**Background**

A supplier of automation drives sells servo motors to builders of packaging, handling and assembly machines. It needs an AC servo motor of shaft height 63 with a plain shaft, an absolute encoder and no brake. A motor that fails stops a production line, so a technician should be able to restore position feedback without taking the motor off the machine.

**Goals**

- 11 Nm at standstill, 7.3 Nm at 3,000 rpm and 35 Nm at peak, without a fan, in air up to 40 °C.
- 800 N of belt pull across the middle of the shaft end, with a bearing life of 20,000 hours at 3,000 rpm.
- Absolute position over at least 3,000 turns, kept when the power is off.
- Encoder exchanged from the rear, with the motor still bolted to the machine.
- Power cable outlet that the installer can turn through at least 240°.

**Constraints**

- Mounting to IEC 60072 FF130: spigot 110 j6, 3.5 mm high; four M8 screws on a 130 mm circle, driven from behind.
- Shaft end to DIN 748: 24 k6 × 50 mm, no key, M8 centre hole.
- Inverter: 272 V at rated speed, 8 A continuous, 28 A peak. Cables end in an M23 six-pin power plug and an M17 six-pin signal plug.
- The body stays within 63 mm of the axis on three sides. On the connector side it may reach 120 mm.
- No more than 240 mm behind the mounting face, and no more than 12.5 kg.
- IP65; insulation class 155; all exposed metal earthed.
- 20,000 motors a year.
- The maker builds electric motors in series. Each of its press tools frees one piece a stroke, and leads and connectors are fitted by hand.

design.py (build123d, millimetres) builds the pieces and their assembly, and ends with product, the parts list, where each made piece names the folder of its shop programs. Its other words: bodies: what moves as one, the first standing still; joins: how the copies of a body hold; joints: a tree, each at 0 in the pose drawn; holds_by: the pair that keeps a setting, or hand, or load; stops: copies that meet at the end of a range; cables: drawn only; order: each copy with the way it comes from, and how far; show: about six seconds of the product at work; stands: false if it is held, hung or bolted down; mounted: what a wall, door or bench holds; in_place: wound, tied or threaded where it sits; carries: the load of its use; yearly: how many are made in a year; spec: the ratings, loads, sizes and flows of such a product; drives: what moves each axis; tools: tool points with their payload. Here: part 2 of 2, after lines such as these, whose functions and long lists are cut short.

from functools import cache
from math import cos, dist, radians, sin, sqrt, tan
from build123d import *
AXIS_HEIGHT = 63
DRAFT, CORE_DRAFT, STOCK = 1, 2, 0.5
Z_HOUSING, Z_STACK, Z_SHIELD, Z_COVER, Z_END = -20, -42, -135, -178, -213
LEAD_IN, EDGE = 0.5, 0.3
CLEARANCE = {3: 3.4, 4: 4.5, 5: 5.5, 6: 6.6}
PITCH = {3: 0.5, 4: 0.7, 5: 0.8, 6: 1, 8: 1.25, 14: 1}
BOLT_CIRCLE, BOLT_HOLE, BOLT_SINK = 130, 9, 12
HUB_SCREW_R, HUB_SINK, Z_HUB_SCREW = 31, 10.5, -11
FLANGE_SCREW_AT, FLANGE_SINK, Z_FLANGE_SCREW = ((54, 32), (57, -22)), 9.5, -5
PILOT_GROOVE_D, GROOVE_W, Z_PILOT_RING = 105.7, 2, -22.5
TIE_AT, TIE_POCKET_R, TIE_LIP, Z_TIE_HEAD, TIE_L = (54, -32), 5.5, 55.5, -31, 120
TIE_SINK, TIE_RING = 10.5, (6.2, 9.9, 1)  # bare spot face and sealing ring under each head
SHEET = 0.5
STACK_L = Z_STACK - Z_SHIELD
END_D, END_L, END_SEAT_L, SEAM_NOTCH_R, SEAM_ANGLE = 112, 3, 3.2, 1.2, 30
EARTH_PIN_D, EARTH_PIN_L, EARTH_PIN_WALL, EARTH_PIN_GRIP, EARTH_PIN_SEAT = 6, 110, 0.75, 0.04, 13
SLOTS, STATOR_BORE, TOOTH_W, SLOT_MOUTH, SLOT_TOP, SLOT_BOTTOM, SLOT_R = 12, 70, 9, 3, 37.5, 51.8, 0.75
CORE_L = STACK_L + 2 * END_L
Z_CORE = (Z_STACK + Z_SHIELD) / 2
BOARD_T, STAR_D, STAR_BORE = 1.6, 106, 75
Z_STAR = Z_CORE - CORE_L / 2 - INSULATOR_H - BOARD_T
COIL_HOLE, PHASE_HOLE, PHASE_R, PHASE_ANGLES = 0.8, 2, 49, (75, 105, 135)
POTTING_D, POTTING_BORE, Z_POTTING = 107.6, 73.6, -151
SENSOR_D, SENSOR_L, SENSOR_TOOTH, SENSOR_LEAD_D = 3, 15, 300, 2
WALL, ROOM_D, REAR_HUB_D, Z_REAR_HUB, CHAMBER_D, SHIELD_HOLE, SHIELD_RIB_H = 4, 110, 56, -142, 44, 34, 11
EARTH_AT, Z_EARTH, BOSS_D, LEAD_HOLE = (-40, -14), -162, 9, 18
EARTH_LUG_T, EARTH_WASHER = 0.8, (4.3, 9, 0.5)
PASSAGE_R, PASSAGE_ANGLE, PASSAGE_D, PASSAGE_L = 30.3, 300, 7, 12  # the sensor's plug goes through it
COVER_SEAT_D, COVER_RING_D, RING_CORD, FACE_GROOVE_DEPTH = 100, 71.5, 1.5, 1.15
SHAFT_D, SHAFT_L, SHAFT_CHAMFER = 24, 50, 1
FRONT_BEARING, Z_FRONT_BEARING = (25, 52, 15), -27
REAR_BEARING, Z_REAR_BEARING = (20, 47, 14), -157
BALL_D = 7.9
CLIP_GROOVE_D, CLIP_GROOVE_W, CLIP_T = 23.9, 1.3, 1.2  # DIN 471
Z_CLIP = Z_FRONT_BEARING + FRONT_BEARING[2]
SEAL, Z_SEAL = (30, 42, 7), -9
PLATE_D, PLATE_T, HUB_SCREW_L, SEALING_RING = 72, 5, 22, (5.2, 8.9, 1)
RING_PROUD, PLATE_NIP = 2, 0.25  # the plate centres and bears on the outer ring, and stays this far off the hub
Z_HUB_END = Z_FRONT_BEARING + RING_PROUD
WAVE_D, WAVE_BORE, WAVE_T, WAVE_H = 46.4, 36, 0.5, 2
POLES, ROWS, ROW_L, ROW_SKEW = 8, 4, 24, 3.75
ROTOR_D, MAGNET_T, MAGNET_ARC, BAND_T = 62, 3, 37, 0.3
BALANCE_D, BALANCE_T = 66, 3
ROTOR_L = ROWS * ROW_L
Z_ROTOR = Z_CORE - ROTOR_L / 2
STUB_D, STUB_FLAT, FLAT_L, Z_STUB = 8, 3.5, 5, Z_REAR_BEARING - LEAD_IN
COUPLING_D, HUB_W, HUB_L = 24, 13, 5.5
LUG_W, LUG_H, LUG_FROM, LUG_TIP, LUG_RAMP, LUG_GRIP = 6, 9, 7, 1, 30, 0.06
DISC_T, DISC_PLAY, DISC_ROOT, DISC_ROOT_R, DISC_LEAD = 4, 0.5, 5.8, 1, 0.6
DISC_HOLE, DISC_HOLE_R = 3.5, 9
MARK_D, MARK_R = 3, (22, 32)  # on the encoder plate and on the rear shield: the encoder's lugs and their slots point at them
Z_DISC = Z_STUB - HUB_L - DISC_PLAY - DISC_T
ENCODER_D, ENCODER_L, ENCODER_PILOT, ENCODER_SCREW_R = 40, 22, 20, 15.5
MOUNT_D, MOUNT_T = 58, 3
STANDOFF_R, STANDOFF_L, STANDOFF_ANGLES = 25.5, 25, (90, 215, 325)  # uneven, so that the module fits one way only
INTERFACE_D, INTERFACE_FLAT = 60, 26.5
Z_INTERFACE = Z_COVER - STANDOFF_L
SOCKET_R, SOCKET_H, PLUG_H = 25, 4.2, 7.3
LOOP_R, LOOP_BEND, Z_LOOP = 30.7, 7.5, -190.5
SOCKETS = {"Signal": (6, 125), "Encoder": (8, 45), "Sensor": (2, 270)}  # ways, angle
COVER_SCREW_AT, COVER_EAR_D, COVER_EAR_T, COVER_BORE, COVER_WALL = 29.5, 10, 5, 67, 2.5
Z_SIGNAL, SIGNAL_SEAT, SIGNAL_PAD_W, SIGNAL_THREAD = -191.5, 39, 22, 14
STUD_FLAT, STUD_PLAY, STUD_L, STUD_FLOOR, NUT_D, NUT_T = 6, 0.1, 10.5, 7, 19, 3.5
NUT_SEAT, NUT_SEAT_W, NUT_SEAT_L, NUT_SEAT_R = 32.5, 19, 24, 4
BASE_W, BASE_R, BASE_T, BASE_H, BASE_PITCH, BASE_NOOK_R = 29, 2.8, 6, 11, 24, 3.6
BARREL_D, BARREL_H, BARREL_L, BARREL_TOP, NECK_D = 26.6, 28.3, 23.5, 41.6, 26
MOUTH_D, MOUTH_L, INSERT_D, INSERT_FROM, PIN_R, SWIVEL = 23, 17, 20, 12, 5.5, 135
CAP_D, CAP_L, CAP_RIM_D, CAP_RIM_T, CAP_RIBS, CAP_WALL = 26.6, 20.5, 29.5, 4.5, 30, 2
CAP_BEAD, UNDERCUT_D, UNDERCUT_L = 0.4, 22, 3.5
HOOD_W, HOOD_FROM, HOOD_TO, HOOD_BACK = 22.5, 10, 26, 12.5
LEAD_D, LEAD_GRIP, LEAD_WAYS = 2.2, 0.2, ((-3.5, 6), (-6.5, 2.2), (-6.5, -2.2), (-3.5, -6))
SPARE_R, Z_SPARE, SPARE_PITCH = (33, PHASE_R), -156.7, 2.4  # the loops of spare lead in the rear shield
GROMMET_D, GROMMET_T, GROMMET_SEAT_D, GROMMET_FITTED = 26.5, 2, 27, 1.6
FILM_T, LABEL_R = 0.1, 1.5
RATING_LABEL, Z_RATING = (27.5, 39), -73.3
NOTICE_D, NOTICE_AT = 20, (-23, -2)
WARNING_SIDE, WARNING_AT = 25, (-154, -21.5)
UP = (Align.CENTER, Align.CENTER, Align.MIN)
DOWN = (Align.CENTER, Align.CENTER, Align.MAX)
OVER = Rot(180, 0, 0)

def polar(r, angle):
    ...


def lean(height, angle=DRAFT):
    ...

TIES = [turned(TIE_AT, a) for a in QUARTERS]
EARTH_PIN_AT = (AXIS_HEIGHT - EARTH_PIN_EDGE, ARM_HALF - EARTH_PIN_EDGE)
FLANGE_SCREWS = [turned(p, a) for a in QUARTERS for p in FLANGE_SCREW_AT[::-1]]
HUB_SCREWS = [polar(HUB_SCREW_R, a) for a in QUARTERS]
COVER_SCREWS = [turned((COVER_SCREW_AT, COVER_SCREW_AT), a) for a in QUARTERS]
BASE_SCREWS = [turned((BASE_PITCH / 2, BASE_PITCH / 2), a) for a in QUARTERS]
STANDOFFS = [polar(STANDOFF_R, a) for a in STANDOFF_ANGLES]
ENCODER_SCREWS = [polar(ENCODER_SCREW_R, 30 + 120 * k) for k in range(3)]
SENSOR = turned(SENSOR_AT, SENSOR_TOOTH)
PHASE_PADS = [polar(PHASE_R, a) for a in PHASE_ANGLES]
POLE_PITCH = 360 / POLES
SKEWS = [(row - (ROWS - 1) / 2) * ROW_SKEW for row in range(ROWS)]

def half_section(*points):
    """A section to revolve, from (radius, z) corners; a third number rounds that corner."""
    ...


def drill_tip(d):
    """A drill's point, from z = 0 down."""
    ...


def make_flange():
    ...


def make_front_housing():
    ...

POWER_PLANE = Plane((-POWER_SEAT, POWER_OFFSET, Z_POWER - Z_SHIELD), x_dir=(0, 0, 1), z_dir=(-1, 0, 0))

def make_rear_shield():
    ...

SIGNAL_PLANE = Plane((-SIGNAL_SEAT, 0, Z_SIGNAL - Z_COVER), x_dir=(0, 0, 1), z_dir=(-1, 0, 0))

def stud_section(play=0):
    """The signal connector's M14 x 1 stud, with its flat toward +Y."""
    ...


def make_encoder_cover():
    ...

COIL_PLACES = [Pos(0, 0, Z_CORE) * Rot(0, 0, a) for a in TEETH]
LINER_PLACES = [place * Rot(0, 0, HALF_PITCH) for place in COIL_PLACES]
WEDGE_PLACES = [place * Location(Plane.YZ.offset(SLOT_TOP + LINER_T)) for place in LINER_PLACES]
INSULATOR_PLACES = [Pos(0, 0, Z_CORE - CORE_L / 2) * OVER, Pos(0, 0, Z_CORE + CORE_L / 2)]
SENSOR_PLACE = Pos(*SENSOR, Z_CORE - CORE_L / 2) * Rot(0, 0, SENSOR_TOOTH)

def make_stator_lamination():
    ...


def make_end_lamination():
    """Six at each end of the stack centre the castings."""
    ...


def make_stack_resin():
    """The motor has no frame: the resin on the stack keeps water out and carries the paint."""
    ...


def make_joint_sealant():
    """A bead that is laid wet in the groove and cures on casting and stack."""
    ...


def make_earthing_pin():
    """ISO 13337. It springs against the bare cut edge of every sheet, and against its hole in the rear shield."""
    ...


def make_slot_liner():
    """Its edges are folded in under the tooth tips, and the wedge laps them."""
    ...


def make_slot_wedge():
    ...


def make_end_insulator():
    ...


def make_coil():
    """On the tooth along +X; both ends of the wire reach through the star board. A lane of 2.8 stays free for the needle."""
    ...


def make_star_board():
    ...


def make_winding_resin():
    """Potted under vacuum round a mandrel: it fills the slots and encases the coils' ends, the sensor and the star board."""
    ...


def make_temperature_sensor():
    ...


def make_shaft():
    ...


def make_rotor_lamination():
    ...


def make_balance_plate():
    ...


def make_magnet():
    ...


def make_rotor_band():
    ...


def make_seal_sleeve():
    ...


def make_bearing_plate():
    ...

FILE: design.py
# ---------------------------------------------------------------- encoder module

def hub_section(width=HUB_W):
    with BuildSketch() as section:
        Circle(COUPLING_D / 2)
        Rectangle(COUPLING_D + 1, width, mode=Mode.INTERSECT)
    return section.sketch


def coupling_lugs(stock=0):
    with BuildSketch() as lugs:
        add(hub_section(LUG_W + 2 * stock))
        Rectangle(2 * LUG_FROM, COUPLING_D, mode=Mode.SUBTRACT)
    return lugs.sketch


def make_coupling_hub():
    """The lugs' pointed tips find the slots from 14 degrees off, and come to lie beside the flats of the other hub."""
    top = HUB_L + LUG_H
    ramp = (LUG_W - LUG_TIP) / 2 / tan(radians(LUG_RAMP))
    with BuildPart() as hub:
        extrude(hub_section(), HUB_L)
        extrude(Plane.XY.offset(HUB_L) * coupling_lugs(), LUG_H)
        with BuildSketch(Plane.YZ):
            Polygon((LUG_TIP / 2, top), (LUG_W / 2, top - ramp), (LUG_W / 2, top), align=None)
            mirror(about=Plane.YZ)
        extrude(amount=COUPLING_D, both=True, mode=Mode.SUBTRACT)
        with Locations(OVER):
            CounterSinkHole(STUB_D / 2, STUB_D / 2 + EDGE, counter_sink_angle=90)
        with BuildSketch(Plane.YZ):
            with Locations((0, HUB_L / 2)):
                Circle(3 / 2)
        extrude(amount=COUPLING_D, mode=Mode.SUBTRACT)
    return hub.part


def disc_moulding(stock):
    """With that stock on each flank of its slots."""
    width, half = LUG_W - LUG_GRIP, DISC_T / 2
    with BuildPart() as disc:
        with BuildSketch(Plane.XY.offset(half)):
            Circle(COUPLING_D / 2)
            with PolarLocations(DISC_ROOT, 4, 45):
                RectangleRounded(COUPLING_D, width - 2 * stock, DISC_ROOT_R, align=(Align.MIN, Align.CENTER), mode=Mode.SUBTRACT)
            # A hole between each two slots lets their flanks spring
            with PolarLocations(DISC_HOLE_R, 4):
                Circle(DISC_HOLE / 2, mode=Mode.SUBTRACT)
        extrude(amount=half)
        # Lead-in on both faces
        with BuildSketch(Plane.XY.offset(DISC_T)):
            with PolarLocations(DISC_ROOT, 4, 45):
                RectangleRounded(COUPLING_D, width + 2 * lean(DISC_LEAD, LUG_RAMP), DISC_ROOT_R, align=(Align.MIN, Align.CENTER))
        extrude(amount=-2 * DISC_LEAD, taper=LUG_RAMP, mode=Mode.SUBTRACT)
        mirror(about=Plane.XY.offset(half))
    return disc.part


def make_coupling_disc():
    """Its flanks are milled tight on the lugs, and greased: the disc slides, and stays free of backlash when it is hot."""
    return disc_moulding(0)


def make_encoder_plate():
    with BuildPart() as plate:
        Cylinder(MOUNT_D / 2 - 0.015, MOUNT_T, align=UP)
        Hole(ENCODER_PILOT / 2)
        chamfer(plate.edges().filter_by(GeomType.CIRCLE), EDGE)
        with Locations(STANDOFFS + ENCODER_SCREWS):
            Hole(CLEARANCE[3] / 2)
        with Locations((0, -MARK_R[0], MOUNT_T)):
            add(drill_tip(MARK_D), mode=Mode.SUBTRACT)
    return plate.part


def make_interface_board():
    with BuildPart() as board:
        Cylinder(INTERFACE_D / 2, BOARD_T, align=UP)
        split(bisect_by=Plane.YZ.offset(-INTERFACE_FLAT))  # the signal connector's nut passes here as the cover goes on
        with Locations(STANDOFFS):
            Hole(3.2 / 2)
    return board.part


def make_encoder():
    """z = 0 is its mounting face."""
    with BuildPart() as encoder:
        Cylinder(ENCODER_D / 2, ENCODER_L, align=DOWN)
        fillet(encoder.edges().sort_by(Axis.Z)[0], 1.5)
        Cylinder(ENCODER_PILOT / 2 - 0.015, MOUNT_T - LEAD_IN, align=UP)
        # Cable outlet
        with Locations((SOCKET_R + 2.5, -3, -7)):
            Box(10, 6, 6, align=(Align.MAX, Align.CENTER, Align.CENTER))
        Hole(STUB_D / 2 + 0.02, ENCODER_L - 4)
        with Locations(ENCODER_SCREWS):
            Hole(3 / 2, 7)
    return encoder.part


def make_encoder_shaft():
    length = Z_DISC - DISC_PLAY - Z_COVER
    with BuildPart() as shaft:
        with Locations((0, 0, length)):
            Cylinder(STUB_D / 2 - 0.01, length + ENCODER_L - 4.1, align=DOWN)
        chamfer(shaft.edges().sort_by(Axis.Z)[-1], 0.3)
        with Locations((0, STUB_FLAT, length)):
            Box(STUB_D, STUB_D, FLAT_L, align=(Align.CENTER, Align.MIN, Align.MAX), mode=Mode.SUBTRACT)
    return shaft.part


def make_socket(ways):
    """JST GH, top entry, 1.25 pitch; its ways lie along X."""
    with BuildPart() as socket:
        Box(1.25 * ways + 3.25, 4.25, SOCKET_H, align=UP)
        extrude(Plane.XY.offset(1.5) * plug_section(ways), SOCKET_H, mode=Mode.SUBTRACT)
    return socket.part


def plug_section(ways):
    with BuildSketch() as section:
        Rectangle(1.25 * ways + 1.25, 2.4)
        with Locations((0, 1.2)):
            Rectangle(1.5, 0.8)  # key
    return section.sketch


def make_plug(ways):
    with BuildPart() as plug:
        extrude(Plane.XY.offset(1.5) * plug_section(ways), SOCKET_H - 1.5)
        with Locations((0, 0, SOCKET_H)):
            Box(1.25 * ways + 2.5, 4, PLUG_H - SOCKET_H, align=UP)
    return plug.part


# ---------------------------------------------------------------- connectors; z = 0 is the seat, +X points to the drive end

def make_lead_grommet():
    """The connector's gasket. It also grips the four leads, so that the swivel doesn't work their solder joints."""
    with BuildPart() as grommet:
        Cylinder(GROMMET_D / 2, GROMMET_T, align=UP)
        with Locations(*LEAD_WAYS):
            Hole((LEAD_D - LEAD_GRIP) / 2)
    return grommet.part


def make_power_base():
    with BuildPart() as base:
        with BuildSketch():
            RectangleRounded(BASE_W, BASE_W, BASE_R)
        extrude(amount=BASE_H)
        # Its top falls away from the neck, and each screw sits in a nook
        revolve(half_section((0, 0), (BASE_W, 0), (BASE_W, BASE_T), (BARREL_D / 2, BASE_H), (0, BASE_H)), Axis.Z, mode=Mode.INTERSECT)
        with BuildSketch(Plane.XY.offset(BASE_T)):
            with GridLocations(BASE_PITCH + 2 * BASE_NOOK_R, BASE_PITCH + 2 * BASE_NOOK_R, 2, 2):
                RectangleRounded(4 * BASE_NOOK_R, 4 * BASE_NOOK_R, BASE_NOOK_R)
        extrude(amount=BASE_H, mode=Mode.SUBTRACT)
        # Swivel sleeve with its retaining bead and stop
        revolve(half_section((0, BASE_H), (10.5, BASE_H), (10.5, 14), (11.3, 14), (11.3, 16), (10.5, 16), (10.5, 17), (0, 17)), Axis.Z)
        revolve(Rot(0, 0, 170) * half_section((10, BASE_H), (11.6, BASE_H), (11.6, 12.5), (10, 12.5)), Axis.Z, 20)
        Hole(LEAD_HOLE / 2)
        with Locations(BASE_SCREWS):
            Hole(3.2 / 2)
    return base.part


BARREL_PLANE = Plane((0, 0, BARREL_H), x_dir=(0, 1, 0), z_dir=(1, 0, 0))


def make_power_housing():
    r, lid_end, lid_screw = BARREL_D / 2, 5, -10.5
    with BuildPart() as housing:
        # Barrel with a flat along its top
        with BuildSketch(BARREL_PLANE.offset(-r - 2)):
            Circle(r)
            RectangleRounded(11, BARREL_TOP - BARREL_H + 0.2, 0.8, align=(Align.CENTER, Align.MIN))
        extrude(amount=BARREL_L + r + 2)
        with BuildSketch(Plane.XY.offset(BASE_H + 2.5)):
            with Locations((-0.6, 0)):
                SlotCenterToCenter(1.2, BARREL_D - 0.1)
        extrude(amount=BARREL_H - BASE_H - 2.5)
        with BuildSketch():
            SlotCenterPoint((BARREL_L, 0), (-1.2, 0), BARREL_D + 0.1)
        extrude(amount=BARREL_TOP + 1, mode=Mode.INTERSECT)
        with Locations((0, 0, BASE_H + 0.05)):
            Cylinder(NECK_D / 2, 9, align=UP)
        # Three grip grooves on each shoulder
        with BuildSketch(BARREL_PLANE.offset(-5)):
            with Locations([polar(r + 0.5, 90 + side * a) for a in (33, 44, 55) for side in (1, -1)]):
                Circle(1)
        extrude(amount=BARREL_L + 2.5, mode=Mode.SUBTRACT)
        # Step of the wiring lid, seat of its screw
        with Locations((lid_end, 0, BARREL_TOP - 0.3)):
            Box(BARREL_D, BARREL_D, 2, align=(Align.MAX, Align.CENTER, Align.MIN), mode=Mode.SUBTRACT)
        with Locations((lid_screw, 0, BARREL_TOP)):
            Hole(2.9, 1.8)
        # A shallow field in each side, and the arrow that the plug is lined up with
        with BuildSketch(Plane.XZ.offset(r - 0.6), Plane.XZ.offset(-r - 0.6)):
            with Locations((6, BARREL_H)):
                RectangleRounded(16, 9, 0.8)
        extrude(amount=1.2, mode=Mode.SUBTRACT)
        with BuildSketch(Plane.XY.offset(BARREL_TOP - 0.1)):
            with Locations((19, 0)):
                RegularPolygon(1.8, 3)
        extrude(amount=1, mode=Mode.SUBTRACT)
        # Threaded mouth
        with Locations(BARREL_PLANE.offset(BARREL_L)):
            Cylinder(UNDERCUT_D / 2, UNDERCUT_L, align=UP)
        with Locations(BARREL_PLANE.offset(BARREL_L + UNDERCUT_L)):
            Cylinder(MOUTH_D / 2, MOUTH_L - UNDERCUT_L, align=UP)
        chamfer(housing.edges().sort_by(Axis.X)[-1], LEAD_IN)
        # Wiring room, swivel bore and the stop's track
        with Locations(BARREL_PLANE.offset(-7)):
            Cylinder(INSERT_D / 2, BARREL_L + MOUTH_L + 7, align=UP, mode=Mode.SUBTRACT)
        revolve(half_section((0, 0), (10.53, 0), (10.53, 13.97), (11.35, 13.97), (11.35, 16.03), (10.53, 16.03), (10.53, 17.05),
                             (LEAD_HOLE / 2, 17.05), (LEAD_HOLE / 2, BARREL_H), (0, BARREL_H)), Axis.Z, mode=Mode.SUBTRACT)
        revolve(Rot(0, 0, 170 - SWIVEL) * half_section((10, 0), (11.7, 0), (11.7, 12.6), (10, 12.6)), Axis.Z, 2 * SWIVEL + 20, mode=Mode.SUBTRACT)
    return housing.part


def make_lid_screw():
    with BuildPart() as head:
        Cylinder(2.6, 1.4, align=UP)
        extrude(Plane.XY.offset(0.3) * six_lobes(2.8), 2, mode=Mode.SUBTRACT)
    return head.part


PINS = [polar(PIN_R, 60 * k) for k in range(6)]


def make_power_insert():
    with BuildPart() as insert:
        Cylinder(INSERT_D / 2, 15, align=UP)
        with Locations(PINS):
            Hole(1.5)
    return insert.part


def make_power_pin():
    with BuildPart() as pin:
        revolve(half_section((0, 0), (1.5, 0), (1.5, 15), (1, 15), (1, 25, 0.8), (0, 25)), Axis.Z)
    return pin.part


def make_protective_cap():
    """z = 0 is its mouth."""
    rim, floor = CAP_L - CAP_RIM_T, CAP_L - CAP_WALL
    with BuildPart() as cap:
        with BuildSketch(Plane.XY.offset(rim)):
            Circle(CAP_RIM_D / 2)
        extrude(amount=CAP_RIM_T, taper=DRAFT)
        with BuildSketch(Plane.XY.offset(CAP_L)):
            with PolarLocations(CAP_RIM_D / 2 + 0.3, CAP_RIBS):
                Circle(1.1)
        extrude(amount=-CAP_RIM_T, taper=DRAFT, mode=Mode.SUBTRACT)
        with BuildSketch(Plane.XY.offset(rim)):
            Circle(CAP_D / 2)
        extrude(amount=-rim, taper=0.6)
        # A bead with a ramp on each side snaps behind the M23 thread
        bore, bead = MOUTH_D / 2 + 0.15, MOUTH_D / 2 - CAP_BEAD
        revolve(half_section((0, 0), (bore, 0), (bead, 1.4), (bead, 2.1), (bore, UNDERCUT_L - EDGE), (bore - lean(floor, 0.5), floor),
                             (0, floor)), Axis.Z, mode=Mode.SUBTRACT)
        # Two shallow rings in its face
        with BuildSketch(Plane.XY.offset(CAP_L)):
            for radius in (11, 5.5):
                Circle(radius)
                Circle(radius - 0.8, mode=Mode.SUBTRACT)
        extrude(amount=-0.2, mode=Mode.SUBTRACT)
    return cap.part


def make_signal_connector():
    """Its mouth points to -Y."""
    middle = (HOOD_FROM + HOOD_TO) / 2
    mouth = Plane((0, 0, middle - 0.5), x_dir=(1, 0, 0), z_dir=(0, -1, 0))
    with BuildPart() as connector:
        # Hood with a crowned top, and a latch pad on each side
        with BuildSketch(Plane.XZ.offset(-HOOD_BACK)) as hood:
            with BuildLine():
                sides = Polyline((-HOOD_W / 2, HOOD_TO - 1.5), (-HOOD_W / 2, middle + 1), (1.5 - HOOD_W / 2, middle), (1.5 - HOOD_W / 2, HOOD_FROM - 1),
                                 (HOOD_W / 2 - 1.5, HOOD_FROM - 1), (HOOD_W / 2 - 1.5, middle), (HOOD_W / 2, middle + 1), (HOOD_W / 2, HOOD_TO - 1.5))
                ThreePointArc(sides @ 1, (0, HOOD_TO + 0.3), sides @ 0)
            make_face()
            fillet(hood.vertices().group_by(Axis.Y)[-1], 1)
        extrude(amount=2 * HOOD_BACK)
        with BuildSketch() as plan:
            Polygon((-HOOD_W / 2 - 1, HOOD_BACK), (-HOOD_W / 2 - 1, 0), (-8.7, -HOOD_BACK), (8.7, -HOOD_BACK), (HOOD_W / 2 + 1, 0),
                    (HOOD_W / 2 + 1, HOOD_BACK), align=None)
        extrude(amount=HOOD_TO + 1, mode=Mode.INTERSECT)
        with Locations((0, 0, HOOD_TO - 4)):
            Box(HOOD_W + 3, 6, 4)
        # Mouth, neck and bulkhead thread
        with Locations(mouth.offset(HOOD_BACK)):
            Cylinder(17 / 2, 6, align=UP)
            Cylinder(14 / 2, 6, align=UP, mode=Mode.SUBTRACT)
            with PolarLocations(4, 6):
                Cylinder(0.5, 4.5, align=UP)
        revolve(half_section((0, 0), (SIGNAL_THREAD / 2, 0), (SIGNAL_THREAD / 2, FACE_GROOVE_DEPTH), (SIGNAL_THREAD / 2 + GROOVE_W, FACE_GROOVE_DEPTH),
                             (SIGNAL_THREAD / 2 + GROOVE_W, 0), (10, 0), (10, 3), (8.5, 3), (8.5, HOOD_FROM), (0, HOOD_FROM)), Axis.Z)
        extrude(stud_section(), -STUD_L)
        with Locations((0, 0, -STUD_FLOOR)):
            Cylinder(STUD_FLAT - 1.5, STUD_L, align=DOWN, mode=Mode.SUBTRACT)
    return connector.part


def make_signal_nut():
    """z = 0 is its free face, with the slots for the key."""
    with BuildPart() as nut:
        Cylinder(NUT_D / 2, NUT_T, align=UP)
        Hole(SIGNAL_THREAD / 2)
        with PolarLocations(NUT_D / 2, 4):
            Box(3, 2, NUT_T / 2, align=UP, mode=Mode.SUBTRACT)
    return nut.part


def make_earth_lug():
    with BuildPart() as lug:
        with BuildSketch():
            Circle(4)
            Rectangle(4, 8, align=(Align.CENTER, Align.MIN))
            Circle(4.3 / 2, mode=Mode.SUBTRACT)
        extrude(amount=EARTH_LUG_T)
        with BuildSketch(Plane.XZ.offset(-6)):
            with Locations((0, 2.1)):
                Circle(2)
        extrude(amount=-5)
    return lug.part


# ---------------------------------------------------------------- labels

def make_rating_label():
    with BuildPart() as label:
        with BuildSketch():
            RectangleRounded(*RATING_LABEL, LABEL_R)
        extrude(amount=FILM_T)
    return label.part


def make_shaft_notice():
    with BuildPart() as label:
        Cylinder(NOTICE_D / 2, FILM_T, align=UP)
    return label.part


def make_heat_warning():
    with BuildPart() as label:
        with BuildSketch() as outline:
            RegularPolygon(WARNING_SIDE / sqrt(3), 3, rotation=-90)
            fillet(outline.vertices(), LABEL_R)
        extrude(amount=FILM_T)
    return label.part


# ---------------------------------------------------------------- standard parts

def make_inner_ring(size):
    bore, outside, width = size
    with BuildPart() as ring:
        Cylinder(bore / 2 + 4.3, width, align=UP)
        Hole(bore / 2)
        chamfer(ring.edges().filter_by(GeomType.CIRCLE).group_by(SortBy.RADIUS)[0], 0.6)
        with Locations((0, 0, width / 2)):
            Torus((bore + outside) / 4, BALL_D / 2 + 0.03, mode=Mode.SUBTRACT)
    return ring.part


def make_outer_ring(size):
    """With the balls and both shields."""
    bore, outside, width = size
    inner, land, outer = bore / 2 + 4.35, outside / 2 - 3.5, outside / 2
    with BuildPart() as ring:
        revolve(half_section((inner, 0.3), (land, 0.3), (land, 0), (outer, 0, 0.8), (outer, width, 0.8), (land, width), (land, width - 0.3),
                             (inner, width - 0.3)), Axis.Z)
        with Locations((0, 0, width / 2)):
            Torus((bore + outside) / 4, BALL_D / 2)
    return ring.part


def make_shaft_seal():
    """DIN 3760; the open side faces the driven machine."""
    lip, outer, width = SEAL[0] / 2, SEAL[1] / 2, SEAL[2]
    with BuildPart() as seal:
        revolve(half_section((lip + 1, 0), (outer, 0, 0.6), (outer, width), (outer - 1.3, width), (outer - 1.3, 1.6), (lip + 2, 1.6),
                             (lip + 1.4, 4), (lip + 1.4, 5.4), (lip + 2.7, 5.6), (lip + 2.7, 6.2), (lip + 1, 6.2), (lip, 5), (lip, 4.4)), Axis.Z)
        # Garter spring
        with Locations((0, 0, 4.6)):
            Torus(lip + 2.1, 0.8)
    return seal.part


def make_circlip():
    with BuildPart() as clip:
        with BuildSketch():
            with Locations((0, -0.6)):
                Circle(CLIP_GROOVE_D / 2 + 2.4)
            with Locations((0, CLIP_GROOVE_D / 2 + 1.7)):
                RectangleRounded(10, 5.4, 1.5)
                with GridLocations(5.6, 0, 2, 1):
                    Circle(1, mode=Mode.SUBTRACT)
                Rectangle(1.5, 8, mode=Mode.SUBTRACT)
            Circle(CLIP_GROOVE_D / 2, mode=Mode.SUBTRACT)
        extrude(amount=CLIP_T)
    return clip.part


def make_wave_washer():
    """Three waves, as fitted; 3.5 high when free."""
    rise = (WAVE_H - WAVE_T) / 2
    with BuildPart() as washer:
        rims = [Edge.make_spline([(*polar(d / 2, a), rise + (rise + 0.1) * cos(radians(3 * a))) for a in range(0, 360, 15)], periodic=True)
                for d in (WAVE_BORE, WAVE_D)]
        add(Solid.extrude(Face.make_surface_from_curves(*rims), (0, 0, WAVE_T)))
    return washer.part


def make_washer(bore, d, thickness):
    with BuildPart() as washer:
        Cylinder(d / 2, thickness, align=UP)
        Hole(bore / 2)
    return washer.part


def make_o_ring(bore):
    with BuildPart() as ring:
        Torus((bore + RING_CORD) / 2, RING_CORD / 2)
    return ring.part


def six_lobes(d):
    with BuildSketch() as recess:
        Circle(d / 2)
        with PolarLocations(0.54 * d, 6):
            Circle(0.18 * d, mode=Mode.SUBTRACT)
    return recess.sketch


def make_cap_screw(d, length):
    """ISO 4762."""
    head, key = {3: (5.5, 2.5), 4: (7, 3), 6: (10, 5)}[d]
    with BuildPart() as screw:
        Cylinder(head / 2, d, align=UP)
        Cylinder(d / 2, length, align=DOWN)
        chamfer([screw.edges().sort_by(Axis.Z)[k] for k in (0, -1)], d / 10)
        with BuildSketch(Plane.XY.offset(d)):
            RegularPolygon(key / 2, 6, major_radius=False)
        extrude(amount=-0.55 * d, mode=Mode.SUBTRACT)
    return screw.part


def make_lobe_screw(d, length):
    """ISO 14580, cheese head with a six-lobe recess."""
    head, height, recess = {3: (5.5, 2.4, 2.8), 5: (8.5, 4, 4.5)}[d]
    with BuildPart() as screw:
        Cylinder(head / 2, height, align=UP)
        fillet(screw.edges().sort_by(Axis.Z)[-1], d / 5)
        Cylinder(d / 2, length, align=DOWN)
        chamfer(screw.edges().sort_by(Axis.Z)[0], d / 10)
        extrude(Plane.XY.offset(height / 2) * six_lobes(recess), height, mode=Mode.SUBTRACT)
    return screw.part


def make_set_screw():
    with BuildPart() as screw:
        Cylinder(3 / 2, 6, align=DOWN)
        chamfer(screw.edges().sort_by(Axis.Z)[0], 0.35)
        with BuildSketch():
            RegularPolygon(0.75, 6, major_radius=False)
        extrude(amount=-2, mode=Mode.SUBTRACT)
    return screw.part


def make_standoff():
    with BuildPart() as standoff:
        with BuildSketch():
            RegularPolygon(5.5 / 2, 6, major_radius=False)
        extrude(amount=STANDOFF_L)
        Cylinder(3 / 2, 8, align=DOWN)
        with Locations((0, 0, STANDOFF_L)):
            Hole(3 / 2, 7)
    return standoff.part


# ---------------------------------------------------------------- places

MOTOR = Location(Plane((0, 0, AXIS_HEIGHT), x_dir=(0, 1, 0), z_dir=(1, 0, 0)))
SHEETS, END_SHEETS, ROTOR_SHEETS = round(STACK_L / SHEET), round(END_L / SHEET), round(ROTOR_L / SHEET)


def at(z, xy=(0, 0), angle=0):
    return MOTOR * Pos(*xy, z) * Rot(0, 0, angle)


def on_flank(z, height, reach=AXIS_HEIGHT, tilt=0):
    """On the flank that carries the connectors."""
    return MOTOR * Location(Plane((-reach, height, z), x_dir=(0, 0, 1), z_dir=(-1, 0, 0))) * Rot(0, tilt, 0)


def socket_place(name):
    angle = SOCKETS[name][1]
    return at(Z_INTERFACE, polar(SOCKET_R, angle), angle + 90)


POWER = at(Z_SHIELD) * Location(POWER_PLANE)
BARREL = POWER * Location(BARREL_PLANE)
SIGNAL = at(Z_COVER) * Location(SIGNAL_PLANE)
EARTH_LUG = at(Z_EARTH, EARTH_AT, 230)
NORTH, SOUTH = ([(Z_ROTOR + row * ROW_L, POLE_PITCH * pole + SKEWS[row]) for row in range(ROWS) for pole in range(first, POLES, 2)] for first in (0, 1))
MAGNETS = NORTH + SOUTH
PACK_SHEETS = ROTOR_SHEETS // ROWS
PACK_ANGLES = [SKEWS[row] - POLE_PITCH * row for row in reversed(range(ROWS))]  # from the drive end
HUBS = [at(Z_STUB) * OVER, at(Z_DISC - DISC_PLAY - HUB_L, angle=90)]

if __name__ == "__main__":
    lamination, end_lamination, rotor_lamination = make_stator_lamination(), make_end_lamination(), make_rotor_lamination()
    liner, wedge, insulator, coil, magnet = make_slot_liner(), make_slot_wedge(), make_end_insulator(), make_coil(), make_magnet()
    balance_plate, hub, set_screw, standoff, pin = make_balance_plate(), make_coupling_hub(), make_set_screw(), make_standoff(), make_power_pin()
    tie_screw, cover_screw, encoder_screw = make_cap_screw(6, TIE_L), make_cap_screw(4, 12), make_cap_screw(3, 8)
    flange_screw, hub_screw, base_screw, board_screw = make_lobe_screw(5, 25), make_lobe_screw(5, HUB_SCREW_L), make_lobe_screw(3, 10), make_lobe_screw(3, 6)
    sealing_ring, tie_ring, sealant = make_washer(*SEALING_RING), make_washer(*TIE_RING), make_joint_sealant()
    assembly = Compound(children=[
        at(0) * make_flange(),  # Flange-1
        at(Z_STACK) * make_front_housing(),  # Front housing-1
        at(Z_SHIELD) * make_rear_shield(),  # Rear shield-1
        at(Z_COVER) * make_encoder_cover(),  # Encoder cover-1
        *[at(Z_SHIELD + k * SHEET) * lamination for k in range(SHEETS)],  # Stator lamination
        *[at(z + k * SHEET) * end_lamination for z in (Z_SHIELD - END_L, Z_STACK) for k in range(END_SHEETS)],  # End lamination
        at(Z_SHIELD) * make_stack_resin(),  # Stack resin-1
        *[MOTOR * place * liner for place in LINER_PLACES],  # Slot liner
        *[MOTOR * place * wedge for place in WEDGE_PLACES],  # Slot wedge
        *[MOTOR * place * insulator for place in INSULATOR_PLACES],  # End insulator
        *[MOTOR * place * coil for place in COIL_PLACES],  # Stator coil
        MOTOR * SENSOR_PLACE * make_temperature_sensor(),  # Temperature sensor-1
        at(Z_STAR) * make_star_board(),  # Star board-1
        at(0) * make_winding_resin(),  # Winding resin-1
        at(Z_SHIELD - EARTH_PIN_SEAT, EARTH_PIN_AT) * make_earthing_pin(),  # Earthing pin-1
        *[place * sealant for place in (at(Z_SHIELD) * OVER, at(Z_STACK))],  # Joint sealant
        *[at(Z_TIE_HEAD - TIE_RING[2], p) * tie_ring for p in TIES],  # Tie washer
        *[at(Z_TIE_HEAD, p) * tie_screw for p in TIES],  # Tie screw
        *[at(Z_FLANGE_SCREW, p) * flange_screw for p in FLANGE_SCREWS],  # Flange screw
        *[at(Z_HUB_SCREW, p) * sealing_ring for p in HUB_SCREWS],  # Sealing washer
        *[at(Z_HUB_SCREW + SEALING_RING[2], p) * hub_screw for p in HUB_SCREWS],  # Hub screw
        at(Z_PILOT_RING) * make_o_ring(105),  # Flange O-ring-1
        at(Z_SEAL) * make_shaft_seal(),  # Shaft seal-1
        at(Z_HUB_END - PLATE_NIP - PLATE_T) * make_bearing_plate(),  # Bearing plate-1
        at(Z_FRONT_BEARING) * make_outer_ring(FRONT_BEARING),  # Front bearing outer-1
        at(Z_FRONT_BEARING) * make_inner_ring(FRONT_BEARING),  # Front bearing inner-1
        at(Z_REAR_BEARING) * make_outer_ring(REAR_BEARING),  # Rear bearing outer-1
        at(Z_REAR_BEARING) * make_inner_ring(REAR_BEARING),  # Rear bearing inner-1
        at(Z_REAR_BEARING - WAVE_H) * make_wave_washer(),  # Wave washer-1
        at(0) * make_shaft(),  # Shaft-1
        at(Z_CLIP) * make_circlip(),  # Circlip-1
        at(Z_CLIP + CLIP_T) * make_seal_sleeve(),  # Seal sleeve-1
        *[at(z) * balance_plate for z in (Z_ROTOR + ROTOR_L, Z_ROTOR - BALANCE_T)],  # Balance plate
        *[at(Z_ROTOR + ROTOR_L - (k + 1) * SHEET, angle=PACK_ANGLES[k // PACK_SHEETS]) * rotor_lamination for k in range(ROTOR_SHEETS)],  # Rotor lamination
        *[at(z, angle=a - MAGNET_ARC / 2) * magnet for z, a in NORTH],  # Rotor magnet north
        *[at(z, angle=a - MAGNET_ARC / 2) * magnet for z, a in SOUTH],  # Rotor magnet south
        at(Z_ROTOR) * make_rotor_band(),  # Rotor band-1
        *[place * hub for place in HUBS],  # Coupling hub
        *[place * Pos(STUB_FLAT + 6, 0, HUB_L / 2) * Rot(0, 90, 0) * set_screw for place in HUBS],  # Set screw
        at(Z_DISC, angle=45) * make_coupling_disc(),  # Coupling disc-1
        at(Z_COVER) * make_encoder_plate(),  # Encoder plate-1
        at(Z_COVER) * make_encoder(),  # Encoder-1
        at(Z_COVER) * make_encoder_shaft(),  # Encoder shaft-1

        *[at(Z_COVER + MOUNT_T, p) * encoder_screw for p in ENCODER_SCREWS],  # Encoder screw
        *[at(Z_COVER, p) * OVER * standoff for p in STANDOFFS],  # Standoff
        at(Z_INTERFACE - BOARD_T) * make_interface_board(),  # Interface board-1
        *[at(Z_INTERFACE - BOARD_T, p) * OVER * board_screw for p in STANDOFFS],  # Board screw
        socket_place("Signal") * make_socket(SOCKETS["Signal"][0]),  # Signal socket-1
        socket_place("Signal") * make_plug(SOCKETS["Signal"][0]),  # Signal plug-1
        socket_place("Encoder") * make_socket(SOCKETS["Encoder"][0]),  # Encoder socket-1
        socket_place("Encoder") * make_plug(SOCKETS["Encoder"][0]),  # Encoder plug-1
        socket_place("Sensor") * make_socket(SOCKETS["Sensor"][0]),  # Sensor socket-1
        socket_place("Sensor") * make_plug(SOCKETS["Sensor"][0]),  # Sensor plug-1
        at(Z_COVER + FACE_GROOVE_DEPTH / 2) * make_o_ring(COVER_RING_D - RING_CORD),  # Cover O-ring-1
        *[at(Z_COVER - COVER_EAR_T, p) * OVER * cover_screw for p in COVER_SCREWS],  # Cover screw
        SIGNAL * make_signal_connector(),  # Signal connector-1
        SIGNAL * Pos(0, 0, FACE_GROOVE_DEPTH / 2) * make_o_ring(SIGNAL_THREAD),  # Signal O-ring-1
        SIGNAL * Pos(0, 0, NUT_SEAT - SIGNAL_SEAT - NUT_T) * make_signal_nut(),  # Signal nut-1
        EARTH_LUG * make_earth_lug(),  # Earth lug-1
        at(Z_EARTH + EARTH_LUG_T, EARTH_AT) * make_washer(*EARTH_WASHER),  # Earth washer-1
        at(Z_EARTH + EARTH_LUG_T + EARTH_WASHER[2], EARTH_AT) * make_cap_screw(4, 8),  # Earth screw-1
        POWER * Pos(0, 0, -GROMMET_FITTED) * make_lead_grommet(),  # Lead grommet-1
        POWER * make_power_base(),  # Power connector base-1
        *[POWER * Pos(*p, BASE_T) * base_screw for p in BASE_SCREWS],  # Connector screw
        POWER * make_power_housing(),  # Power connector housing-1
        POWER * Pos(-10.5, 0, BARREL_TOP - 1.8) * make_lid_screw(),  # Power connector lid screw-1
        BARREL * Pos(0, 0, INSERT_FROM) * make_power_insert(),  # Power connector insert-1
        *[BARREL * Pos(*p, INSERT_FROM) * pin for p in PINS],  # Power connector pin
        BARREL * Pos(0, 0, BARREL_L + LEAD_IN) * make_protective_cap(),  # Protective cap-1
        on_flank(Z_RATING, 0) * make_rating_label(),  # Rating label-1
        on_flank(*NOTICE_AT, AXIS_HEIGHT - 0.17) * make_shaft_notice(),  # Shaft notice-1
        on_flank(*WARNING_AT, AXIS_HEIGHT - lean(Z_SHIELD + STOCK - WARNING_AT[0]), -DRAFT) * make_heat_warning(),  # Heat warning-1
    ])


# ---------------------------------------------------------------- product

def copies(name, count):
    return [f"{name}-{k + 1}" for k in range(count)]


def point(place, *xyz):
    return [round(v, 3) for v in (place * Pos(*xyz)).position]


def way(place, *xyz):
    return [round(v, 4) for v in ((place * Pos(*xyz)).position - place.position).normalized()]


def via(place, xyz, heading, body="frame"):
    return [body, point(place, *xyz), way(place, *heading)]


def thread(d, start, end, male=False):
    return {"male": male, "d": d, "pitch": PITCH[d], "from": list(start), "to": list(end)}


def made(folder, material, finish, **more):
    return {"folder": folder, "material": material, "finish": finish, **more}


def bought(name, material, finish, grams, **more):
    return {"bought": name, "material": material, "finish": finish, "grams": grams, **more}


def lobe_screw(d, length, grams, finish="zinc steel"):
    return bought(f"six-lobe cheese head screw ISO 14580 M{d}x{length}", "steel", finish, grams, threads=[thread(d, (0, 0, 0), (0, 0, -length), True)])


def put(names, side, travel):
    return {"put": [names] if isinstance(names, str) else names, "from": side, "travel": travel}


FRONT, REAR, FLANK = [1, 0, 0], [-1, 0, 0], [0, -1, 0]
PAINT = "#4a4e57 paint"
POWER_UNIT = "M23 angled swivel power connector, 6 pins, 630 V 28 A, with friction detent"
FRONT_BEARING_UNIT = "deep-groove ball bearing 6205 2Z, 25 x 52 x 15, with reinforced ball set, C 17.6 kN"
ENCODER_UNIT = "absolute encoder 24 + 12 bit, 40 mm, 8 mm shaft, 24 V 1 W"
STACK = copies("End lamination", 2 * END_SHEETS)
STACK[END_SHEETS:END_SHEETS] = copies("Stator lamination", SHEETS)
LINERS, WEDGES, COILS = copies("Slot liner", SLOTS), copies("Slot wedge", SLOTS), copies("Stator coil", SLOTS)
ROTOR_CORE = ["Balance plate-1", *copies("Rotor lamination", ROTOR_SHEETS), "Balance plate-2"]
ROTOR_MAGNETS = copies("Rotor magnet north", len(NORTH)) + copies("Rotor magnet south", len(SOUTH))
CONTACTS = ["Power connector insert-1", *copies("Power connector pin", len(PINS))]
SWIVELLING = ["Power connector housing-1", "Power connector lid screw-1"]


def power_lead(colour, start, pin):
    """1.5 mm2, from its start through the connector's neck to the back of its pin."""
    neck = LEAD_WAYS[pin]
    return {"d": LEAD_D, "finish": f"{colour} plastic", "through": [
        *start, via(POWER, (*neck, -6), (0, 0, 1)), via(POWER, (*neck, 0), (0, 0, 1)), via(POWER, (*neck, 18), (0, 0, 1), "connector"),
        via(BARREL, (*PINS[pin], INSERT_FROM), (0, 0, 1), "connector")]}


def round_axis(r, angle, z, sense):
    return via(MOTOR, (*polar(r, angle), z), (*polar(1, angle + 90 * sense), 0))


def hairpin(radii, angle, levels, sense):
    """Out on the first radius and back on the second."""
    apex = angle + 11 * sense
    return [round_axis(radii[0], angle, levels[0], sense),
            via(MOTOR, (*polar(sum(radii) / 2, apex), sum(levels) / 2), (*polar(radii[1] - radii[0], apex), 0)),
            round_axis(radii[1], angle, levels[1], -sense)]


def from_star(phase):
    """Out of the resin, and round the bearing hub in a loop."""
    (inner, outer), z = SPARE_R, Z_SPARE - phase * SPARE_PITCH
    return [via(MOTOR, (*PHASE_PADS[phase], Z_STAR), (0, 0, -1)), round_axis(outer, PHASE_ANGLES[phase] - 9 - 3 * phase, z, -1),
            *hairpin((outer, inner), 30, (z, z), -1), round_axis(inner, 70, z, 1), round_axis(inner, 120 + 5 * phase, z, 1)]


def from_earth_lug():
    z = Z_EARTH + 2.1
    return [via(EARTH_LUG, (0, 11, 2.1), (0, 1, 0)), *hairpin(SPARE_R, 262, (z, Z_SPARE), 1), round_axis(SPARE_R[1], 225, Z_SPARE, -1),
            round_axis(SPARE_R[1], 186, Z_SPARE, -1)]


def round_encoder(angle, z, sense):
    return round_axis(LOOP_R, angle, z, sense)


def into_plug(name):
    return via(socket_place(name), (0, 0, PLUG_H), (0, 0, -1))


product = {
    "name": "AC servo motor, shaft height 63, 11 Nm",
    "yearly": 20000,
    "pieces": {
        "Flange": made("flange", "aluminium A380", "aluminium"),
        "Front housing": made("front_housing", "aluminium A380", PAINT),
        "Rear shield": made("rear_shield", "aluminium A380", PAINT),
        "Encoder cover": made("encoder_cover", "aluminium A380", PAINT),
        # The rotor's sheet has a strip of its own, since a die here frees one piece a stroke; it would fit the stator's slug
        # The electrical steel comes coated with insulating bonding varnish
        "Stator lamination": made("stator_lamination", "electrical steel M400-50A", "steel"),
        "End lamination": made("end_lamination", "electrical steel M400-50A", "steel"),
        "Rotor lamination": made("rotor_lamination", "electrical steel M400-50A", "steel"),
        "Slot liner": made("slot_liner", "PPSU", "white plastic"),
        "Slot wedge": made("slot_wedge", "PPSU", "white plastic"),
        "End insulator": made("end_insulator", "PPS-GF40", "black plastic"),
        "Star board": made("star_board", "FR4", "green plastic"),
        "Shaft": made("shaft", "steel C45", "steel"),
        "Balance plate": made("balance_plate", "aluminium 5052-H32", "aluminium"),
        "Seal sleeve": made("seal_sleeve", "bearing steel 100Cr6", "steel"),
        "Bearing plate": made("bearing_plate", "mild steel S235", "zinc steel"),
        "Coupling hub": made("coupling_hub", "sintered steel", "steel"),
        "Coupling disc": made("coupling_disc", "PPSU", "black plastic"),
        "Encoder plate": made("encoder_plate", "aluminium 6061-T6", "aluminium"),
        "Interface board": made("interface_board", "FR4", "green plastic"),
        "Lead grommet": made("lead_grommet", "silicone", "grey rubber"),
        "Protective cap": made("protective_cap", "TPE", "#464a52 plastic"),
        "Rating label": made("rating_label", "PET", "white plastic"),
        "Shaft notice": made("shaft_notice", "PET", "#f04a1c plastic"),
        "Heat warning": made("heat_warning", "PET", "#f8d820 plastic"),
        "Stator coil": bought("enamelled copper winding wire 0.56 mm, grade 2, class 200, 128 turns", "copper", "copper", 71),
        "Stack resin": bought("epoxy impregnating resin, class 155", "epoxy", PAINT, 11),
        "Winding resin": bought("mineral-filled epoxy potting resin, class 180", "epoxy", "#3a2a1c plastic", 230),
        "Joint sealant": bought("liquid flange sealant, one bead", "silicone", "grey rubber", 0.5),
        "Earthing pin": bought("slotted spring pin ISO 13337 6 x 110", "spring steel", "steel", 10),
        **{f"Rotor magnet {pole}": bought(f"NdFeB N38UH arc magnet 20 x 24 x 3, {pole} pole outside", "NdFeB", "nickel", 11.2) for pole in ("north", "south")},
        "Rotor band": bought("resin-impregnated glass banding tape 0.3 mm", "glass fibre", "#d8cc96 plastic", 11),
        "Temperature sensor": bought("Pt1000 winding temperature sensor, head and lead double-sleeved: reinforced insulation to IEC 61800-5-1",
                                     "glass fibre", "white plastic", 0.4),
        "Front bearing outer": bought(FRONT_BEARING_UNIT, "steel", "steel", 90),
        "Front bearing inner": bought(FRONT_BEARING_UNIT, "steel", "steel", 40),
        "Rear bearing outer": {"bought": "BEARING 6204"},
        "Rear bearing inner": {"bought": "BEARING 6204"},
        "Wave washer": bought("wave spring washer for a 47 mm bearing, free height 3.5, 120 N at 2", "spring steel", "blackened steel", 2.6, flexible=True),
        "Circlip": bought("circlip DIN 471 25 x 1.2", "spring steel", "blackened steel", 1.9, flexible=True),
        "Shaft seal": bought("radial shaft seal DIN 3760 30 x 42 x 7 FKM", "rubber FKM", "#241c1a rubber", 7),
        "Flange O-ring": {"bought": "ORING 105x1.5", "material": "rubber FKM"},
        "Cover O-ring": {"bought": "ORING 70x1.5", "material": "rubber FKM"},
        "Signal O-ring": {"bought": "ORING 14x1.5", "material": "rubber FKM"},
        # The earth screw and the tie screws have bare threads, which conduct; the other screws and the standoffs have a locking coat
        "Tie screw": {"bought": f"ISO4762 M6x{TIE_L}", "finish": "blackened steel"},
        "Cover screw": {"bought": "ISO4762 M4x12", "finish": "blackened steel"},
        "Earth screw": {"bought": "ISO4762 M4x8"},
        "Earth washer": {"bought": "DIN137 M4"},
        "Encoder screw": {"bought": "ISO4762 M3x8"},
        "Set screw": {"bought": "ISO4026 M3x6"},
        "Flange screw": lobe_screw(5, 25, 4.5),
        "Hub screw": lobe_screw(5, HUB_SCREW_L, 4.1),
        "Sealing washer": bought("sealing washer DIN 7603 A 5 x 9 x 1", "aluminium", "aluminium", 0.1),
        "Tie washer": bought("sealing washer DIN 7603 A 6 x 10 x 1, soft iron", "steel", "zinc steel", 0.4),
        "Connector screw": lobe_screw(3, 10, 0.8, "blackened steel"),
        "Board screw": lobe_screw(3, 6, 0.6),
        "Standoff": bought("hexagon standoff M3 x 25, male and female", "brass", "brass", 5,
                           threads=[thread(3, (0, 0, 0), (0, 0, -8), True), thread(3, (0, 0, STANDOFF_L), (0, 0, STANDOFF_L - 7))]),
        "Encoder": bought(ENCODER_UNIT, "aluminium", "aluminium", 90, threads=[thread(3, (*p, 0), (*p, -7)) for p in ENCODER_SCREWS]),
        "Encoder shaft": bought(ENCODER_UNIT, "stainless steel", "steel", 10),
        **{f"{name} socket": bought(f"JST GH socket, {ways} ways, top entry", "PA6", "#e8e0c8 plastic", 0.3) for name, (ways, _) in SOCKETS.items()},
        **{f"{name} plug": bought(f"JST GH plug, {ways} ways", "PBT", "white plastic", 0.2) for name, (ways, _) in SOCKETS.items()},
        "Signal connector": bought("M17 angled signal connector, 6 pins, 30 V 2 A, M14 x 1 bulkhead thread with a flat", "zinc", PAINT, 45,
                                   threads=[thread(SIGNAL_THREAD, (0, 0, 0), (0, 0, -STUD_L), True)]),
        "Signal nut": bought("slotted bulkhead ring nut M14 x 1", "brass", "nickel", 3.6, threads=[thread(SIGNAL_THREAD, (0, 0, 0), (0, 0, NUT_T))]),
        "Earth lug": bought("crimp ring terminal M4, 1.5 mm2, for the earth wire", "copper", "tin", 1),
        "Power connector base": bought(POWER_UNIT, "zinc", PAINT, 18),
        "Power connector housing": bought(POWER_UNIT, "zinc", PAINT, 75),
        "Power connector lid screw": bought(POWER_UNIT, "steel", "#5c6069 paint", 0.2),
        "Power connector insert": bought(POWER_UNIT, "PA6", "orange plastic", 5),
        "Power connector pin": bought(POWER_UNIT, "brass", "gold", 1),
    },
    "bodies": {
        "frame": ["Flange-1"],
        "rotor": ["Shaft-1", *ROTOR_CORE, *ROTOR_MAGNETS, "Rotor band-1", "Front bearing inner-1", "Rear bearing inner-1", "Circlip-1",
                  "Seal sleeve-1", *copies("Coupling hub", 2), *copies("Set screw", 2), "Coupling disc-1", "Encoder shaft-1"],
        "connector": [*SWIVELLING, *CONTACTS, "Protective cap-1"],
    },
    "joins": [
        # Bonding varnish joins the sheets; a laser seam joins the end sheets to the stack
        *[[a, b, "weld" if "End" in a + b else "glue"] for a, b in zip(STACK, STACK[1:])],
        *[[f"Rotor lamination-{k}", f"Rotor lamination-{k + 1}", "glue"] for k in range(1, ROTOR_SHEETS) if k % PACK_SHEETS],
        ["Earthing pin-1", STACK[len(STACK) // 2], "press"],
        ["Earthing pin-1", "Rear shield-1", "press"],
        ["Stack resin-1", STACK[len(STACK) // 2], "glue"],
        *[["Joint sealant-1", piece, "glue"] for piece in ("Rear shield-1", "Stator lamination-1")],
        *[["Joint sealant-2", piece, "glue"] for piece in ("Front housing-1", f"Stator lamination-{SHEETS}")],
        *[["Winding resin-1", piece, "glue"]
          for piece in (STACK[0], STACK[-1], *copies("End insulator", 2), *LINERS, *WEDGES, *COILS, "Temperature sensor-1", "Star board-1")],
        *[[coil, "Star board-1", "solder"] for coil in COILS],
        *[[piece, "Shaft-1", "press"] for piece in (*ROTOR_CORE, "Front bearing inner-1", "Rear bearing inner-1", "Seal sleeve-1")],
        *[[name, f"Rotor lamination-{round((Z_ROTOR + ROTOR_L - z - ROW_L / 2) / SHEET)}", "glue"] for name, (z, _) in zip(ROTOR_MAGNETS, MAGNETS)],
        *[[name, "Rotor band-1", "glue"] for name in ROTOR_MAGNETS],
        ["Shaft seal-1", "Flange-1", "press"],
        *[[f"{name} socket-1", "Interface board-1", "solder"] for name in SOCKETS],
        *[[f"{name} plug-1", f"{name} socket-1", "press"] for name in SOCKETS],  # each is held by its latch
        ["Protective cap-1", "Power connector housing-1", "snap"],
        ["Rating label-1", "Stack resin-1", "glue"],
        ["Shaft notice-1", "Front housing-1", "glue"],
        ["Heat warning-1", "Rear shield-1", "glue"],
    ],
    "joints": [
        {"name": "shaft", "type": "hinge", "on": "frame", "moves": "rotor", "at": point(MOTOR, 0, 0, 0), "axis": FRONT},
        {"name": "swivel", "type": "hinge", "on": "frame", "moves": "connector", "at": point(POWER, 0, 0, BASE_H), "axis": FLANK,
         "range": [-SWIVEL, SWIVEL], "holds_by": ["Power connector base-1", "Power connector housing-1"]},
    ],
    "stops": [{"joint": "swivel", "at": end, "between": ["Power connector housing-1", "Power connector base-1"]} for end in (-SWIVEL, SWIVEL)],
    # 7.3 Nm at 3000 rpm and 5.5 A; 11 Nm at standstill and 8 A; 7200 rpm at most
    "drives": [{"joint": "shaft", "by": ["Stator coil-1", "Rotor magnet north-1"], "rated": 7.3, "peak": 35, "speed": 3000 * 6, "brake": False}],
    "tools": [{"on": "Shaft-1", "at": point(MOTOR, 0, 0, SHAFT_L / 2), "payload_kg": 80}],
    # Rails and leads; the inverter, with the stop circuit, stands in its own cabinet:
    #   U, V, W  inverter, 272 V, 8 A (28 A peak): three pins of the power connector, 1.5 mm2 leads, star board, four coils in parallel each
    #   earth    fourth pin, 1.5 mm2 lead, lug and screw in the rear shield; on by the spring pin to the stator's sheets, by the tie screws
    #            on their spot faces to the front housing, and by its bare joint face to the flange; the two brake pins stay free
    #   24 V     inverter's encoder port, 43 mA, with two data pairs: signal connector, six-core lead, fuse and diodes on the
    #            interface board, eight-core lead, encoder
    #   Pt1000   double-sleeved twin lead through the rear wall, filter on the interface board, read by the encoder
    "cables": [
        # Each power lead is long enough to be threaded before the rear shield closes, and to be crimped outside the connector's mouth
        *[power_lead(colour, from_star(phase), phase) for phase, colour in enumerate(("brown", "black", "grey"))],
        power_lead("#9acd32", from_earth_lug(), 3),
        # So is the sensor's lead, with its plug on; what is left over lies round the encoder
        {"d": SENSOR_LEAD_D, "finish": "white plastic", "through": [
            via(MOTOR, (*SENSOR, Z_CORE - CORE_L / 2), (0, 0, -1)), via(MOTOR, (*SENSOR, Z_POTTING), (0, 0, -1)),
            via(MOTOR, (*polar(LOOP_R, PASSAGE_ANGLE), Z_COVER + WALL), (0, 0, -1)), via(MOTOR, (*polar(LOOP_R, PASSAGE_ANGLE), Z_LOOP), (0, 0, -1)),
            round_encoder(286, Z_LOOP - LOOP_BEND, -1), round_encoder(222, Z_LOOP - LOOP_BEND, -1), via(MOTOR, (*polar(LOOP_R, 208), Z_LOOP), (0, 0, 1)),
            round_encoder(222, Z_LOOP + LOOP_BEND, 1), round_encoder(240, Z_LOOP + LOOP_BEND, 1), into_plug("Sensor")]},
        # A loop in the signal lead lets the cover come off before its plug is pulled
        {"d": 2.2, "finish": "green plastic", "through": [
            via(SIGNAL, (0, 0, -STUD_FLOOR), (0, 0, -1)), via(MOTOR, (*polar(25, 163), Z_SIGNAL), (*polar(1, 82), 0)),
            round_encoder(120, Z_LOOP - LOOP_BEND, -1), round_encoder(70, Z_LOOP - LOOP_BEND, -1), via(MOTOR, (*polar(LOOP_R, 56), Z_LOOP), (0, 0, 1)),
            round_encoder(70, Z_LOOP + LOOP_BEND, 1), round_encoder(92, Z_LOOP + LOOP_BEND, 1), into_plug("Signal")]},
        {"d": 2.4, "finish": "black plastic", "through": [via(at(Z_COVER), (SOCKET_R, 0, -7), (0, 1, 0)), into_plug("Encoder")]},
    ],
    "order": [
        # Stator
        {"put": [STACK[0]]},
        *[put(sheet, FRONT, 10) for sheet in STACK[1:]],
        put("End insulator-1", REAR, 15),
        put("End insulator-2", FRONT, 15),
        put(LINERS, FRONT, 115),
        {"put": COILS, "in_place": "wound"},
        put(WEDGES, FRONT, 115),
        put("Temperature sensor-1", REAR, 30),
        put("Star board-1", REAR, 15),
        {"put": ["Winding resin-1"], "in_place": "poured"},
        {"put": ["Stack resin-1"], "in_place": "poured"},
        put("Earthing pin-1", REAR, 105),
        {"put": copies("Joint sealant", 2), "in_place": "poured"},
        {"group": "rear end", "steps": [{"put": ["Rear shield-1"]}, put("Earth lug-1", FRONT, 35), put("Earth washer-1", FRONT, 35),
                                        put("Earth screw-1", FRONT, 40), put("Wave washer-1", FRONT, 35)]},
        put("@rear end", REAR, 30),
        put("Front housing-1", FRONT, 25),
        put(copies("Tie washer", 4), FRONT, 20),
        put(copies("Tie screw", 4), FRONT, 140),
        # The front bearing is clamped in the flange first, with its plate in plain view
        {"group": "flange", "steps": [
            {"put": ["Flange-1"]},
            put(["Front bearing inner-1", "Front bearing outer-1"], REAR, 20),
            put("Bearing plate-1", REAR, 10),
            put(copies("Sealing washer", 4), FRONT, 20),
            put(copies("Hub screw", 4), FRONT, 40),
            put("Flange O-ring-1", REAR, 15)]},
        # Rotor, hung in the flange
        {"group": "rotor", "steps": [
            {"put": ["Shaft-1"]},
            *[put(piece, REAR, 135) for piece in ROTOR_CORE],  # the sheets go on as four bonded packs
            *[put(name, way(MOTOR, *polar(1, angle), 0), 15) for name, (_, angle) in zip(ROTOR_MAGNETS, MAGNETS)],
            {"put": ["Rotor band-1"], "in_place": "wound"},
            put("@flange", FRONT, 85),  # a tube through the seal's seat presses on the inner ring
            put("Circlip-1", FRONT, 70),
            put("Seal sleeve-1", FRONT, 70),
            put(["Rear bearing inner-1", "Rear bearing outer-1"], REAR, 30),
            put("Coupling hub-1", REAR, 15),
            put("Set screw-1", way(HUBS[0], 1, 0, 0), 35)]},
        put("@rotor", FRONT, 160),
        put(copies("Flange screw", 8), FRONT, 40),
        put("Shaft seal-1", FRONT, 65),
        put("Lead grommet-1", FLANK, 10),
        put(["Power connector base-1", *SWIVELLING], FLANK, 20),
        *[{"put": [name], "path": [[0, -10.1, 0], [0, 0, 20 if y > 0 else -20]]} for name, (_, y) in zip(copies("Connector screw", 4), BASE_SCREWS)],
        put(CONTACTS, FRONT, 35),
        # Encoder module. Each way that the coupling fits is whole pole pairs from the next, so the angle stored in the encoder holds for all
        put("Coupling disc-1", REAR, 20),
        {"group": "encoder", "steps": [
            {"put": ["Encoder plate-1"]}, put(["Encoder-1", "Encoder shaft-1"], REAR, 20), put(copies("Encoder screw", 3), FRONT, 20),
            put("Coupling hub-2", FRONT, 15), put("Set screw-2", way(HUBS[1], 1, 0, 0), 30)]},
        put("@encoder", REAR, 25),
        put(copies("Standoff", 3), REAR, 35),
        {"group": "interface", "steps": [{"put": ["Interface board-1"]}, put([f"{name} socket-1" for name in SOCKETS], FRONT, 10)]},
        put("@interface", REAR, 15),
        put(copies("Board screw", 3), REAR, 15),
        *[{"put": [f"{name} plug-1"], "path": [[5, 0, 0], [0, *polar(20, angle)]]} for name, (_, angle) in SOCKETS.items()],
        put("Cover O-ring-1", REAR, 35),
        {"group": "cover", "steps": [{"put": ["Encoder cover-1"]}, put("Signal O-ring-1", FLANK, 10), put("Signal connector-1", FLANK, 15),
                                     {"put": ["Signal nut-1"], "path": [[0, 20, 0], [35, 0, 0]]}]},
        put("@cover", REAR, 40),
        put(copies("Cover screw", 4), REAR, 45),
        put(["Rating label-1", "Shaft notice-1"], FLANK, 10),
        put("Heat warning-1", FLANK, 50),
        put("Protective cap-1", FRONT, 25),
    ],
    "show": [
        {"move": {"swivel": 90}, "seconds": 1},
        {"move": {"shaft": 180}, "seconds": 0.7},
        {"move": {"shaft": -90}, "seconds": 0.8},
        {"move": {"shaft": 1440}, "seconds": 2.5, "steady": True},
        {"move": {"swivel": 0}, "seconds": 1},
    ],
    "carries": [{"on": ["Shaft-1"], "newtons": 800}],
    "stands": False,
    "mounted": ["Flange-1"],
    "spec": {
        "size": [SHAFT_L - Z_END, 167, 2 * AXIS_HEIGHT], "grams": 10970, "volts": 272, "watts": 2290, "ip": 65,
        "mates": [["Flange-1", f"PCD {BOLT_CIRCLE}"], ["Shaft-1", "M8"]],
        "loads": [{"joint": "shaft", "newton_metres": 35}],
    },
}
